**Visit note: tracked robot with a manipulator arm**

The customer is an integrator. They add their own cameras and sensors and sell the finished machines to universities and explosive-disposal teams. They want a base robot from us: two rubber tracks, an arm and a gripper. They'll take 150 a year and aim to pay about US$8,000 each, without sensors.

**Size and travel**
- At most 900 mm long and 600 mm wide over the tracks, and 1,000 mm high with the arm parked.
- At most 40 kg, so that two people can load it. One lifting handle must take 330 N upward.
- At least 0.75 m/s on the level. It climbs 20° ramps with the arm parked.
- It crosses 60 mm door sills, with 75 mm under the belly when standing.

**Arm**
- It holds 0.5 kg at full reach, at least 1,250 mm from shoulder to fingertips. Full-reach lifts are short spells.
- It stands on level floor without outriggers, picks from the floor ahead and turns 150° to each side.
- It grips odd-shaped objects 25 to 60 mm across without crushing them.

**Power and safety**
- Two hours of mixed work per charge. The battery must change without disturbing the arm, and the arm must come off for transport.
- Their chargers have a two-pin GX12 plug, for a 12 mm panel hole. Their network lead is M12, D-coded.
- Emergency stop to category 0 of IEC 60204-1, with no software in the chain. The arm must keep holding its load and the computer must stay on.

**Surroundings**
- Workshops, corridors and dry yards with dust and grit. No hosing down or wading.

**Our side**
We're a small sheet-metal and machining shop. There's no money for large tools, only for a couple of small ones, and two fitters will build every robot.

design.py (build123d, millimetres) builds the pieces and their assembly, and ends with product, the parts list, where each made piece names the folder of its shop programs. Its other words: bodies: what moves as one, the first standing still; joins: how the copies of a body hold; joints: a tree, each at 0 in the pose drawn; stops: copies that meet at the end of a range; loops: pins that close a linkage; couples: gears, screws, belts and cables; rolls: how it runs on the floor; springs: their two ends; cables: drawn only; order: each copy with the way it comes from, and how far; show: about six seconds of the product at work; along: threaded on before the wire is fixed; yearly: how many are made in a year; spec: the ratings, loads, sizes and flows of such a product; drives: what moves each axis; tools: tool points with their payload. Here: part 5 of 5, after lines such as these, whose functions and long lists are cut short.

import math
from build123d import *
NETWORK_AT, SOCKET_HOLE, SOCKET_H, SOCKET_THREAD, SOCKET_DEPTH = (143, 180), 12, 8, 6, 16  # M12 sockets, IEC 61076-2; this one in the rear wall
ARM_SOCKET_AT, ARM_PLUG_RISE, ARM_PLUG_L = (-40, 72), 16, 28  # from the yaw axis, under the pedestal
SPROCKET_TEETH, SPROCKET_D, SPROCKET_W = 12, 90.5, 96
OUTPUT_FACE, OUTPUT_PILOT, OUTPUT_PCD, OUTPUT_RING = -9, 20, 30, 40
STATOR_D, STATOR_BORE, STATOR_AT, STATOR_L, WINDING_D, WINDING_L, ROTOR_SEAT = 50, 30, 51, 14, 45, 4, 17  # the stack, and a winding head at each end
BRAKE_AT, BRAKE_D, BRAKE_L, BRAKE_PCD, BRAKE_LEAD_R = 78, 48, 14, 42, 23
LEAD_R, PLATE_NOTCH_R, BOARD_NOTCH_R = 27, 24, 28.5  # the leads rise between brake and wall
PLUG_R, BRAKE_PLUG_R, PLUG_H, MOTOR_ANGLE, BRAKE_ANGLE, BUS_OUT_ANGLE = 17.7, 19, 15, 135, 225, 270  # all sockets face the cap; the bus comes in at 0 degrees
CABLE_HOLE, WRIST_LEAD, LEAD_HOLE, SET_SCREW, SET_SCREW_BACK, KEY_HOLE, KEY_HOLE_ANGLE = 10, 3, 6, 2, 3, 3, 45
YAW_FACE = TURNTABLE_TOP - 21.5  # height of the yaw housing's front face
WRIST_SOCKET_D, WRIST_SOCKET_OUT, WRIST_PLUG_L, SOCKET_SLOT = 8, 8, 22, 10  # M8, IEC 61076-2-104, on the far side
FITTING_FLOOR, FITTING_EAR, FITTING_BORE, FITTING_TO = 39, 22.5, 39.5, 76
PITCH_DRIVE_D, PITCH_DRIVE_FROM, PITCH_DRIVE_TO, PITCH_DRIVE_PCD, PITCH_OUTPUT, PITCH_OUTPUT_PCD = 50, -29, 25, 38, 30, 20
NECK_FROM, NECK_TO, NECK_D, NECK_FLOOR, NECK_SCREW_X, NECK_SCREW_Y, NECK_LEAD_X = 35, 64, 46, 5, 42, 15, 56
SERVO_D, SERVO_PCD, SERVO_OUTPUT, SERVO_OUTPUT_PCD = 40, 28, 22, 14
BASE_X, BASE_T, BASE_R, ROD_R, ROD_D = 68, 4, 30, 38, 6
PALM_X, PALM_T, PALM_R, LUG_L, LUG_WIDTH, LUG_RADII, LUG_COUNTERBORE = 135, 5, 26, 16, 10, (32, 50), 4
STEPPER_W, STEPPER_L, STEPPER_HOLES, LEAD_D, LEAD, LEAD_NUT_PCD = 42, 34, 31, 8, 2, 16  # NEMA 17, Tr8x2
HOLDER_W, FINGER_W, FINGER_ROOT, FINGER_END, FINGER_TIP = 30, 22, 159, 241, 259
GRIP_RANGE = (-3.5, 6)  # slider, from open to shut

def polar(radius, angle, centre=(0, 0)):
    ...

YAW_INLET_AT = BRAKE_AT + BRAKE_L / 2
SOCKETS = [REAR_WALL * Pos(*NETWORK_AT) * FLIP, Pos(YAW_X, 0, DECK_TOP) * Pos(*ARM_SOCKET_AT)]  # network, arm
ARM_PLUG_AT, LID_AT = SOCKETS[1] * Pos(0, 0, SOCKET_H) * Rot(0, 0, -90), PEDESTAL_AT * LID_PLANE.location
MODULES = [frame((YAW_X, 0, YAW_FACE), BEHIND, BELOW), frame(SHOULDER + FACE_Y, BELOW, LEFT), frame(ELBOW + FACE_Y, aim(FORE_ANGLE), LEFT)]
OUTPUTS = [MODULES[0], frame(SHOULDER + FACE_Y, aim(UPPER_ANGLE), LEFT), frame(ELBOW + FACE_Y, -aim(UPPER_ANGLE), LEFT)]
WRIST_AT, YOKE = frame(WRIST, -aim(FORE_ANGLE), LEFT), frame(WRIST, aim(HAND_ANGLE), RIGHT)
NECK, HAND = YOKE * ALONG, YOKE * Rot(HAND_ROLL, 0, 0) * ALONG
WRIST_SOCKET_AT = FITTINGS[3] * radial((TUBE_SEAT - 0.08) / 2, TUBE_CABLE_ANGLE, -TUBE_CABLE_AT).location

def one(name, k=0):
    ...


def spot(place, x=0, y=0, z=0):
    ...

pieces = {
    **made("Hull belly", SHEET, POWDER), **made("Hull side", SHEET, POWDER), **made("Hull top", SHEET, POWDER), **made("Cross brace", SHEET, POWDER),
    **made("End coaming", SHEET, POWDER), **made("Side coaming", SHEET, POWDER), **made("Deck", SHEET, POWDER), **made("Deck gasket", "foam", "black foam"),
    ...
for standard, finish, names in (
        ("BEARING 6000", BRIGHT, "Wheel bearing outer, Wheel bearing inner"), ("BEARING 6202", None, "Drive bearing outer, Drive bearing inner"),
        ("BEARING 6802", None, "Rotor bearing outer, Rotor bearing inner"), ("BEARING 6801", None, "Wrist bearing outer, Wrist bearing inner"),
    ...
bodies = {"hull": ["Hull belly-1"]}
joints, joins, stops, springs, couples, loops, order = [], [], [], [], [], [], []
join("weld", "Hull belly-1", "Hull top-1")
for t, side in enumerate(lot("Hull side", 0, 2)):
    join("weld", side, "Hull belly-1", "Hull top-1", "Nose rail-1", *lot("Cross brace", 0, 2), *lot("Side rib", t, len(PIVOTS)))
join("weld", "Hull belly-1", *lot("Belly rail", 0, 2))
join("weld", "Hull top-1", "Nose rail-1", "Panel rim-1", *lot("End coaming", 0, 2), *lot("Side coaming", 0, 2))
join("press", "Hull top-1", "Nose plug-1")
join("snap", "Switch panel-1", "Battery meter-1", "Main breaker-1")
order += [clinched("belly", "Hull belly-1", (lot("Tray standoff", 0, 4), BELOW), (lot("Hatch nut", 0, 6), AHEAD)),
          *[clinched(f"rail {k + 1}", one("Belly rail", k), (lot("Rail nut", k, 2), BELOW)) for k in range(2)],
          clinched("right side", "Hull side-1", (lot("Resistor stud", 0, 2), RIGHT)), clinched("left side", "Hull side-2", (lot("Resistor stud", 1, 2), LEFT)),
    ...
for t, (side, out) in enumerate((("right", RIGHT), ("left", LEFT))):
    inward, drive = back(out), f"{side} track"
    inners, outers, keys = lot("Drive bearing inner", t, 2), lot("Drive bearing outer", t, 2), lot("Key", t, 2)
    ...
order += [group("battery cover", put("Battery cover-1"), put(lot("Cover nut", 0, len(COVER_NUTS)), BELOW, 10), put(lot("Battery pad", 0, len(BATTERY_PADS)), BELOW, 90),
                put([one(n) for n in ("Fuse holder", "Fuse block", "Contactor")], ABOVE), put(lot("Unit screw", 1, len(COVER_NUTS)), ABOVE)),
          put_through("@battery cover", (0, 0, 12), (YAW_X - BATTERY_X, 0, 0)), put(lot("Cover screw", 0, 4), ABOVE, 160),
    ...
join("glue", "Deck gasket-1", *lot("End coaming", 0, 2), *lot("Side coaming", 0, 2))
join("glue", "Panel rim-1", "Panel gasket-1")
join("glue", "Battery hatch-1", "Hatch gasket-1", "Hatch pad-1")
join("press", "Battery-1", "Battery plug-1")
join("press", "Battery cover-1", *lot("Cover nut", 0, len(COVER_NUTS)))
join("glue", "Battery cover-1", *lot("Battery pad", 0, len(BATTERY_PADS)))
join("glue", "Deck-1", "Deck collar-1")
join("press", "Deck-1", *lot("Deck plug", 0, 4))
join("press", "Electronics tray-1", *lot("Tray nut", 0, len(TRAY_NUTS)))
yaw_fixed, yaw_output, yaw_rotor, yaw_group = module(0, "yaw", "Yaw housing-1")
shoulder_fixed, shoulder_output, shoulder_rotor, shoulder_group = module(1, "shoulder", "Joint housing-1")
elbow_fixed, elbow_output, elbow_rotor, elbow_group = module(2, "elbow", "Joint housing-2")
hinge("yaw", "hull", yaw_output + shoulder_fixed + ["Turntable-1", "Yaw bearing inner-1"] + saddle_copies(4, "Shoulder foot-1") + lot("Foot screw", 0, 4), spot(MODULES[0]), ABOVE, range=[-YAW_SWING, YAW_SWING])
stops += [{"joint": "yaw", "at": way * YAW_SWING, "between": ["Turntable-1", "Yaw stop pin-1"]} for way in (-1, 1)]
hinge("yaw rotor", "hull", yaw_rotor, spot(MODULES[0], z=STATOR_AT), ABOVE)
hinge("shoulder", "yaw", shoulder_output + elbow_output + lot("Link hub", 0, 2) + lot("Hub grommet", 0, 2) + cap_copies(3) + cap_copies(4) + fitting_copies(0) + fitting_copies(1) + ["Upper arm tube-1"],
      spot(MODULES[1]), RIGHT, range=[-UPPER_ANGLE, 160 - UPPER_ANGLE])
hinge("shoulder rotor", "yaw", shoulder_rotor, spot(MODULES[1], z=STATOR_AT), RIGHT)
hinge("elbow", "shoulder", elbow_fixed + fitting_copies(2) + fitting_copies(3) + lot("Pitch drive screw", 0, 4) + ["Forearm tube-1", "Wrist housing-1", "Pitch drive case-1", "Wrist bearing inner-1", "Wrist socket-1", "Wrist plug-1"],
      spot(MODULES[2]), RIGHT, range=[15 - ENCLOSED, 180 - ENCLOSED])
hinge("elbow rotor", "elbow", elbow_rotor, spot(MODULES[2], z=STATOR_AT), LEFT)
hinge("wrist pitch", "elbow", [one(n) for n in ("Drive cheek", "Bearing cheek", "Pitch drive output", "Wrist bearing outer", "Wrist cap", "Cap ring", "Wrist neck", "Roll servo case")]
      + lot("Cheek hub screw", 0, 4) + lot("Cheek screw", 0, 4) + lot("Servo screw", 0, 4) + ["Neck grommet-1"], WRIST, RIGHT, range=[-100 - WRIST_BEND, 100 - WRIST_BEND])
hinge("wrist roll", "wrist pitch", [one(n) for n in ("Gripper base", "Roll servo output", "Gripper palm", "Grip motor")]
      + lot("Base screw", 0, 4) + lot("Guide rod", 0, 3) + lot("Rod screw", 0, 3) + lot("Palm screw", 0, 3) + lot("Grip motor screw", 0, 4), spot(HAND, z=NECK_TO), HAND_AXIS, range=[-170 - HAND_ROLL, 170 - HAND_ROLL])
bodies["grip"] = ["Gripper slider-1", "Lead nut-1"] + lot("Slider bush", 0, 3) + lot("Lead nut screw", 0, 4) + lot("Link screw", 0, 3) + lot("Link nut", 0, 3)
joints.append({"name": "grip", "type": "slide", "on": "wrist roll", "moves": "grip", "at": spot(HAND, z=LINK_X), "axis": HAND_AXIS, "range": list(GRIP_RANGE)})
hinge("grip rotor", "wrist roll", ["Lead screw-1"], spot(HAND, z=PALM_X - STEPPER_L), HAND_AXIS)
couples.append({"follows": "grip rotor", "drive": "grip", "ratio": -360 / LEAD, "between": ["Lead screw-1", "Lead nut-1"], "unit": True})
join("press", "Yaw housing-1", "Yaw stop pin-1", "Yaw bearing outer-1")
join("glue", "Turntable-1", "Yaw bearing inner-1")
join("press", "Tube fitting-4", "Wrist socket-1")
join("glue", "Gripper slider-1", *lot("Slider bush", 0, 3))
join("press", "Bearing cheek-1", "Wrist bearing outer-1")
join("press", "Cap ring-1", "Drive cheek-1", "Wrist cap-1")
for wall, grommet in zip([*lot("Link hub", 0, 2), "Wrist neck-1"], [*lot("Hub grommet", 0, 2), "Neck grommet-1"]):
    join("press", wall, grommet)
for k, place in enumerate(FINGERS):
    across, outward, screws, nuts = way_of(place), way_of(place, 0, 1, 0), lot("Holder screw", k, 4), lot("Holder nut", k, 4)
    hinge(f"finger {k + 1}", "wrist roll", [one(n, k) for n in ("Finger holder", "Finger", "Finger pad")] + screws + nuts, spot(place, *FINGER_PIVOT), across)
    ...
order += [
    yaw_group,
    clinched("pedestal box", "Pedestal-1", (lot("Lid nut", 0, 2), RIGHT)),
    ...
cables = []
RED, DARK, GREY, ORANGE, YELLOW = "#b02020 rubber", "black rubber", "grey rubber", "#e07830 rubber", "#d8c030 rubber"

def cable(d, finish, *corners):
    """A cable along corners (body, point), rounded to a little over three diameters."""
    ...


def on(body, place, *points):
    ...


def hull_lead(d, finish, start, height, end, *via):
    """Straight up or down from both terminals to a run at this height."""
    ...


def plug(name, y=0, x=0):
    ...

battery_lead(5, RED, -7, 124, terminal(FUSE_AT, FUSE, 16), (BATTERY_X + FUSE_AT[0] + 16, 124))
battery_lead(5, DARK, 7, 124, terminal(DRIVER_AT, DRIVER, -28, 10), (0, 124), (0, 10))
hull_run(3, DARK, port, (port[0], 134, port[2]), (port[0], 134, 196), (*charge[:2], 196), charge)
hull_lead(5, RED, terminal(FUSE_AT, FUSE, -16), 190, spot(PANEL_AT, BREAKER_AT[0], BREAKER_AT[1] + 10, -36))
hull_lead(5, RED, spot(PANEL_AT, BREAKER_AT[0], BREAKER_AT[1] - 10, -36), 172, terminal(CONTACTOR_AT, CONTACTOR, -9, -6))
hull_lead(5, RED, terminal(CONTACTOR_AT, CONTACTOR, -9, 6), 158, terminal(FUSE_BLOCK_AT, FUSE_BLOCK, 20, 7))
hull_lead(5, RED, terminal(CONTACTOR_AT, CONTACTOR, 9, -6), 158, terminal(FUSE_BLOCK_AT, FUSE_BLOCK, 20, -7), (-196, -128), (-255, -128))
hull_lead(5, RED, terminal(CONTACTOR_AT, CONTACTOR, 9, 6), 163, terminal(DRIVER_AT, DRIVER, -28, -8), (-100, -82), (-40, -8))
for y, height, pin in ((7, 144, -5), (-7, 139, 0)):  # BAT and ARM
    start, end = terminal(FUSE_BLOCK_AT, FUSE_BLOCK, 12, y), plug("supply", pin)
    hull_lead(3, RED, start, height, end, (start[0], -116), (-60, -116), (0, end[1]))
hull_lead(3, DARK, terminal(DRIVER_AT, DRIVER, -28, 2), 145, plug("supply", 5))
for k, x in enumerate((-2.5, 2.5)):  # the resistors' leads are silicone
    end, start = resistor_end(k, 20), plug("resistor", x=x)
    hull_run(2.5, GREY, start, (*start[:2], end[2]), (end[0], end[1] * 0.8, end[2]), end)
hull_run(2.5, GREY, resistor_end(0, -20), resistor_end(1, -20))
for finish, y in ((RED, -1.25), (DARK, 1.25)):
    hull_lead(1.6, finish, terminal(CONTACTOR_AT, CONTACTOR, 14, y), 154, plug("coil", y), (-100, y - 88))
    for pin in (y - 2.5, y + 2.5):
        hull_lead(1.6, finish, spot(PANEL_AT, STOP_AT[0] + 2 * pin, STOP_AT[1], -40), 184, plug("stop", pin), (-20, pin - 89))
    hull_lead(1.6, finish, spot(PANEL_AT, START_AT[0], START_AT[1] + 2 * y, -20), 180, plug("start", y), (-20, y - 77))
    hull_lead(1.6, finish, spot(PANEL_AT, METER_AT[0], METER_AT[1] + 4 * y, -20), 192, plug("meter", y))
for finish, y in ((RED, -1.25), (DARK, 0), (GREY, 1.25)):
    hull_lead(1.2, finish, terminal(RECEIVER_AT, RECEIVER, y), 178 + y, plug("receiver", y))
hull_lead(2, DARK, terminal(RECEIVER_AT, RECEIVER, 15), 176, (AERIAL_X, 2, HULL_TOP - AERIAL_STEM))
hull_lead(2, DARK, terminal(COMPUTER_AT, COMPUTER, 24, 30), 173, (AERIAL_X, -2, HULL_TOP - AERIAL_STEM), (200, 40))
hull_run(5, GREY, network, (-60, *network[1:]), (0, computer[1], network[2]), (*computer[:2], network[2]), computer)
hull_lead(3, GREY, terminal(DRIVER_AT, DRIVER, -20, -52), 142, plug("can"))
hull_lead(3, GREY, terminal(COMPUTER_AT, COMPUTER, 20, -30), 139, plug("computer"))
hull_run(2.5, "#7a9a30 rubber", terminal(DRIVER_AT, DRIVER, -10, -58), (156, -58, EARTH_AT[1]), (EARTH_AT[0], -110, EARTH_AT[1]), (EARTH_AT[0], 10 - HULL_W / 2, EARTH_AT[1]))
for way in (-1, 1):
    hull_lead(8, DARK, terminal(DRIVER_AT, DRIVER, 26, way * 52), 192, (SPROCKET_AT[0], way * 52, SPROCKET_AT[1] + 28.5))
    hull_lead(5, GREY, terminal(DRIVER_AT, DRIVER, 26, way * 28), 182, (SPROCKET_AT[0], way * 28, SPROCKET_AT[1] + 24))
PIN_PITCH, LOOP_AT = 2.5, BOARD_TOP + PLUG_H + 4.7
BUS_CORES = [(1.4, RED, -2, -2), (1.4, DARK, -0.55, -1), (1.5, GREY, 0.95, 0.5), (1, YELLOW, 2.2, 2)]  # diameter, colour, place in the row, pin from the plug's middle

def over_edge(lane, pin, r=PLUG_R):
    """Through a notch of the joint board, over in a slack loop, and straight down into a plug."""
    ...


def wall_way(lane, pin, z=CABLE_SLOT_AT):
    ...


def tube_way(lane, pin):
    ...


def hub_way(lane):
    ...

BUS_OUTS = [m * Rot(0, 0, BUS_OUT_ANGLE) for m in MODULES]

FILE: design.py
for d, finish, lane, pin in BUS_CORES:
    start, wrist_pin = plug("arm", pin * PIN_PITCH), pin - (finish == RED)  # the wrist takes its 24 V from the fused pin
    socket, outlet = spot(SOCKETS[1], y=lane, z=-SOCKET_DEPTH), spot(ARM_PLUG_AT, ARM_PLUG_L, 0, ARM_PLUG_RISE + lane)
    hull_lead(d, finish, start, 169, socket, (-90, start[1]), (-90, socket[1]))  # the loop lets the deck be lifted and laid aside
    cable(d, finish, *[("hull", p) for p in (outlet, (outlet[0], lane, outlet[2]), (outlet[0], lane, YAW_FACE - YAW_INLET_AT))], *on("hull", MODULES[0], *wall_way(lane, pin, YAW_INLET_AT)[1:]))
    cable(d, finish, *on("hull", BUS_OUTS[0], *tube_way(lane, pin)), *on("yaw", BUS_OUTS[0], (0, lane, OUTPUT_FACE - 10)), *on("yaw", MODULES[1], *wall_way(lane, pin)))
    cable(d, finish, *on("yaw", BUS_OUTS[1], *tube_way(lane, pin)), *on("shoulder", OUTPUTS[1], *hub_way(lane)),
          *on("shoulder", OUTPUTS[2], *hub_way(-lane)[::-1]), *on("elbow", BUS_OUTS[2], *tube_way(lane, pin)[::-1]))
    cable(d, finish, *on("elbow", MODULES[2], *wall_way(lane, wrist_pin)[::-1]), *on("elbow", WRIST_AT, (FITTING_TO, -lane, -2), (PITCH_DRIVE_D / 2, -lane, -2)))
PLUG_END = WRIST_SOCKET_OUT + WRIST_PLUG_L
cable(WRIST_LEAD, DARK, *on("elbow", WRIST_AT, (PITCH_DRIVE_D / 2, 0, 1.5)), *on("elbow", WRIST_SOCKET_AT, (0, 0, -22), (0, 0, -6)))
cable(WRIST_LEAD, DARK, *on("elbow", WRIST_SOCKET_AT, (0, 0, PLUG_END), (0, 0, PLUG_END + 11)), *on("elbow", WRIST_AT, (34, -58, 66), (12, -54, 52), (6, -18, 52)),
      *on("wrist pitch", YOKE, (0, 0, -52), (NECK_LEAD_X, 0, -49), (NECK_LEAD_X, 0, -SERVO_D / 2)))
LEAD_X, LEAD_ANGLE = (NECK_TO + BASE_X) / 2, 157  # the servo's output carries a slip ring
cable(WRIST_LEAD, ORANGE, *on("wrist roll", HAND, (*polar(SERVO_OUTPUT / 2, LEAD_ANGLE), LEAD_X), (*polar(46, LEAD_ANGLE), LEAD_X), (*polar(46, LEAD_ANGLE), PALM_X - 36), (-38, 4, PALM_X - 12), (-STEPPER_W / 2, 4, PALM_X - 10)))
for place, body in zip(MODULES, ("hull", "yaw", "elbow")):
    head, brake = STATOR_AT + STATOR_L + WINDING_L / 2, BRAKE_AT + BRAKE_L
    for pin in (-1, 0, 1):
        cable(1.4, GREY, *on(body, place * Rot(0, 0, MOTOR_ANGLE), (WINDING_D / 2, 1.5 * pin, head), (LEAD_R, 1.5 * pin, head), *over_edge(1.5 * pin, pin)))
    for lane in (-0.625, 0.625):
        cable(1, YELLOW, *on(body, place * Rot(0, 0, BRAKE_ANGLE), (BRAKE_LEAD_R, lane, brake), (BRAKE_LEAD_R, lane, brake + 2), (LEAD_R, lane, brake + 6), *over_edge(lane, lane / PIN_PITCH, BRAKE_PLUG_R)))

product = {
    "name": "Tracked robot with manipulator arm",
    "yearly": 150,
    "pieces": pieces, "bodies": bodies, "joins": joins, "joints": joints, "stops": stops, "loops": loops, "couples": couples, "springs": springs, "cables": cables, "order": order,
    "drives": [  # yaw, shoulder and elbow: 0.54 N m x 120 x 0.75 rated; the peak is the reducer's limit
        *[{"joint": f"{side} track", "by": [one("Gearmotor case", t), one("Gearmotor output", t)], "rated": 9, "peak": 18, "speed": 1050, "brake": True} for t, side in enumerate(("right", "left"))],
        {"joint": "yaw", "by": ["Stator-1", "Rotor-1"], "rated": 48, "peak": 70, "speed": 45, "brake": True},
        {"joint": "shoulder", "by": ["Stator-2", "Rotor-2"], "rated": 48, "peak": 70, "speed": 30, "brake": True},
        {"joint": "elbow", "by": ["Stator-3", "Rotor-3"], "rated": 48, "peak": 70, "speed": 45, "brake": True},
        {"joint": "wrist pitch", "by": ["Pitch drive case-1", "Pitch drive output-1"], "rated": 3, "peak": 6, "speed": 60, "brake": True},
        {"joint": "wrist roll", "by": ["Roll servo case-1", "Roll servo output-1"], "rated": 2, "peak": 3, "speed": 90},
        {"joint": "grip", "by": ["Grip motor-1", "Lead screw-1"], "rated": 150, "peak": 200, "speed": 8}],
    "tools": [{"on": "Gripper palm-1", "at": spot(HAND, z=FINGER_END - 16), "payload_kg": 0.5}],
    "rolls": {"along": [1, 0, 0], "wheels": []},
    "show": [
        {"move": {"right track": 360, "left track": 360, "roll": SPROCKET_TEETH * 25, "grip": GRIP_RANGE[0]}, "seconds": 1.5},
        {"move": {"shoulder": -85, "elbow": 35, "wrist pitch": -25, "wrist roll": -15}, "seconds": 2},
        {"move": {"grip": GRIP_RANGE[1]}, "seconds": 0.8},
        {"move": {"shoulder": -30, "elbow": 25, "wrist pitch": 10, "wrist roll": 75, "yaw": 90}, "seconds": 2},
        {"move": {"grip": 0, "shoulder": 0, "elbow": 0, "wrist pitch": 0, "wrist roll": 0, "yaw": 0}, "seconds": 1.7}],
    "spec": {"grams": 34400, "volts": 24, "size": [None, 540, None],
             "loads": [{"on": "Handle-1", "newtons": 330, "way": [0, 0, 1]}]},
}
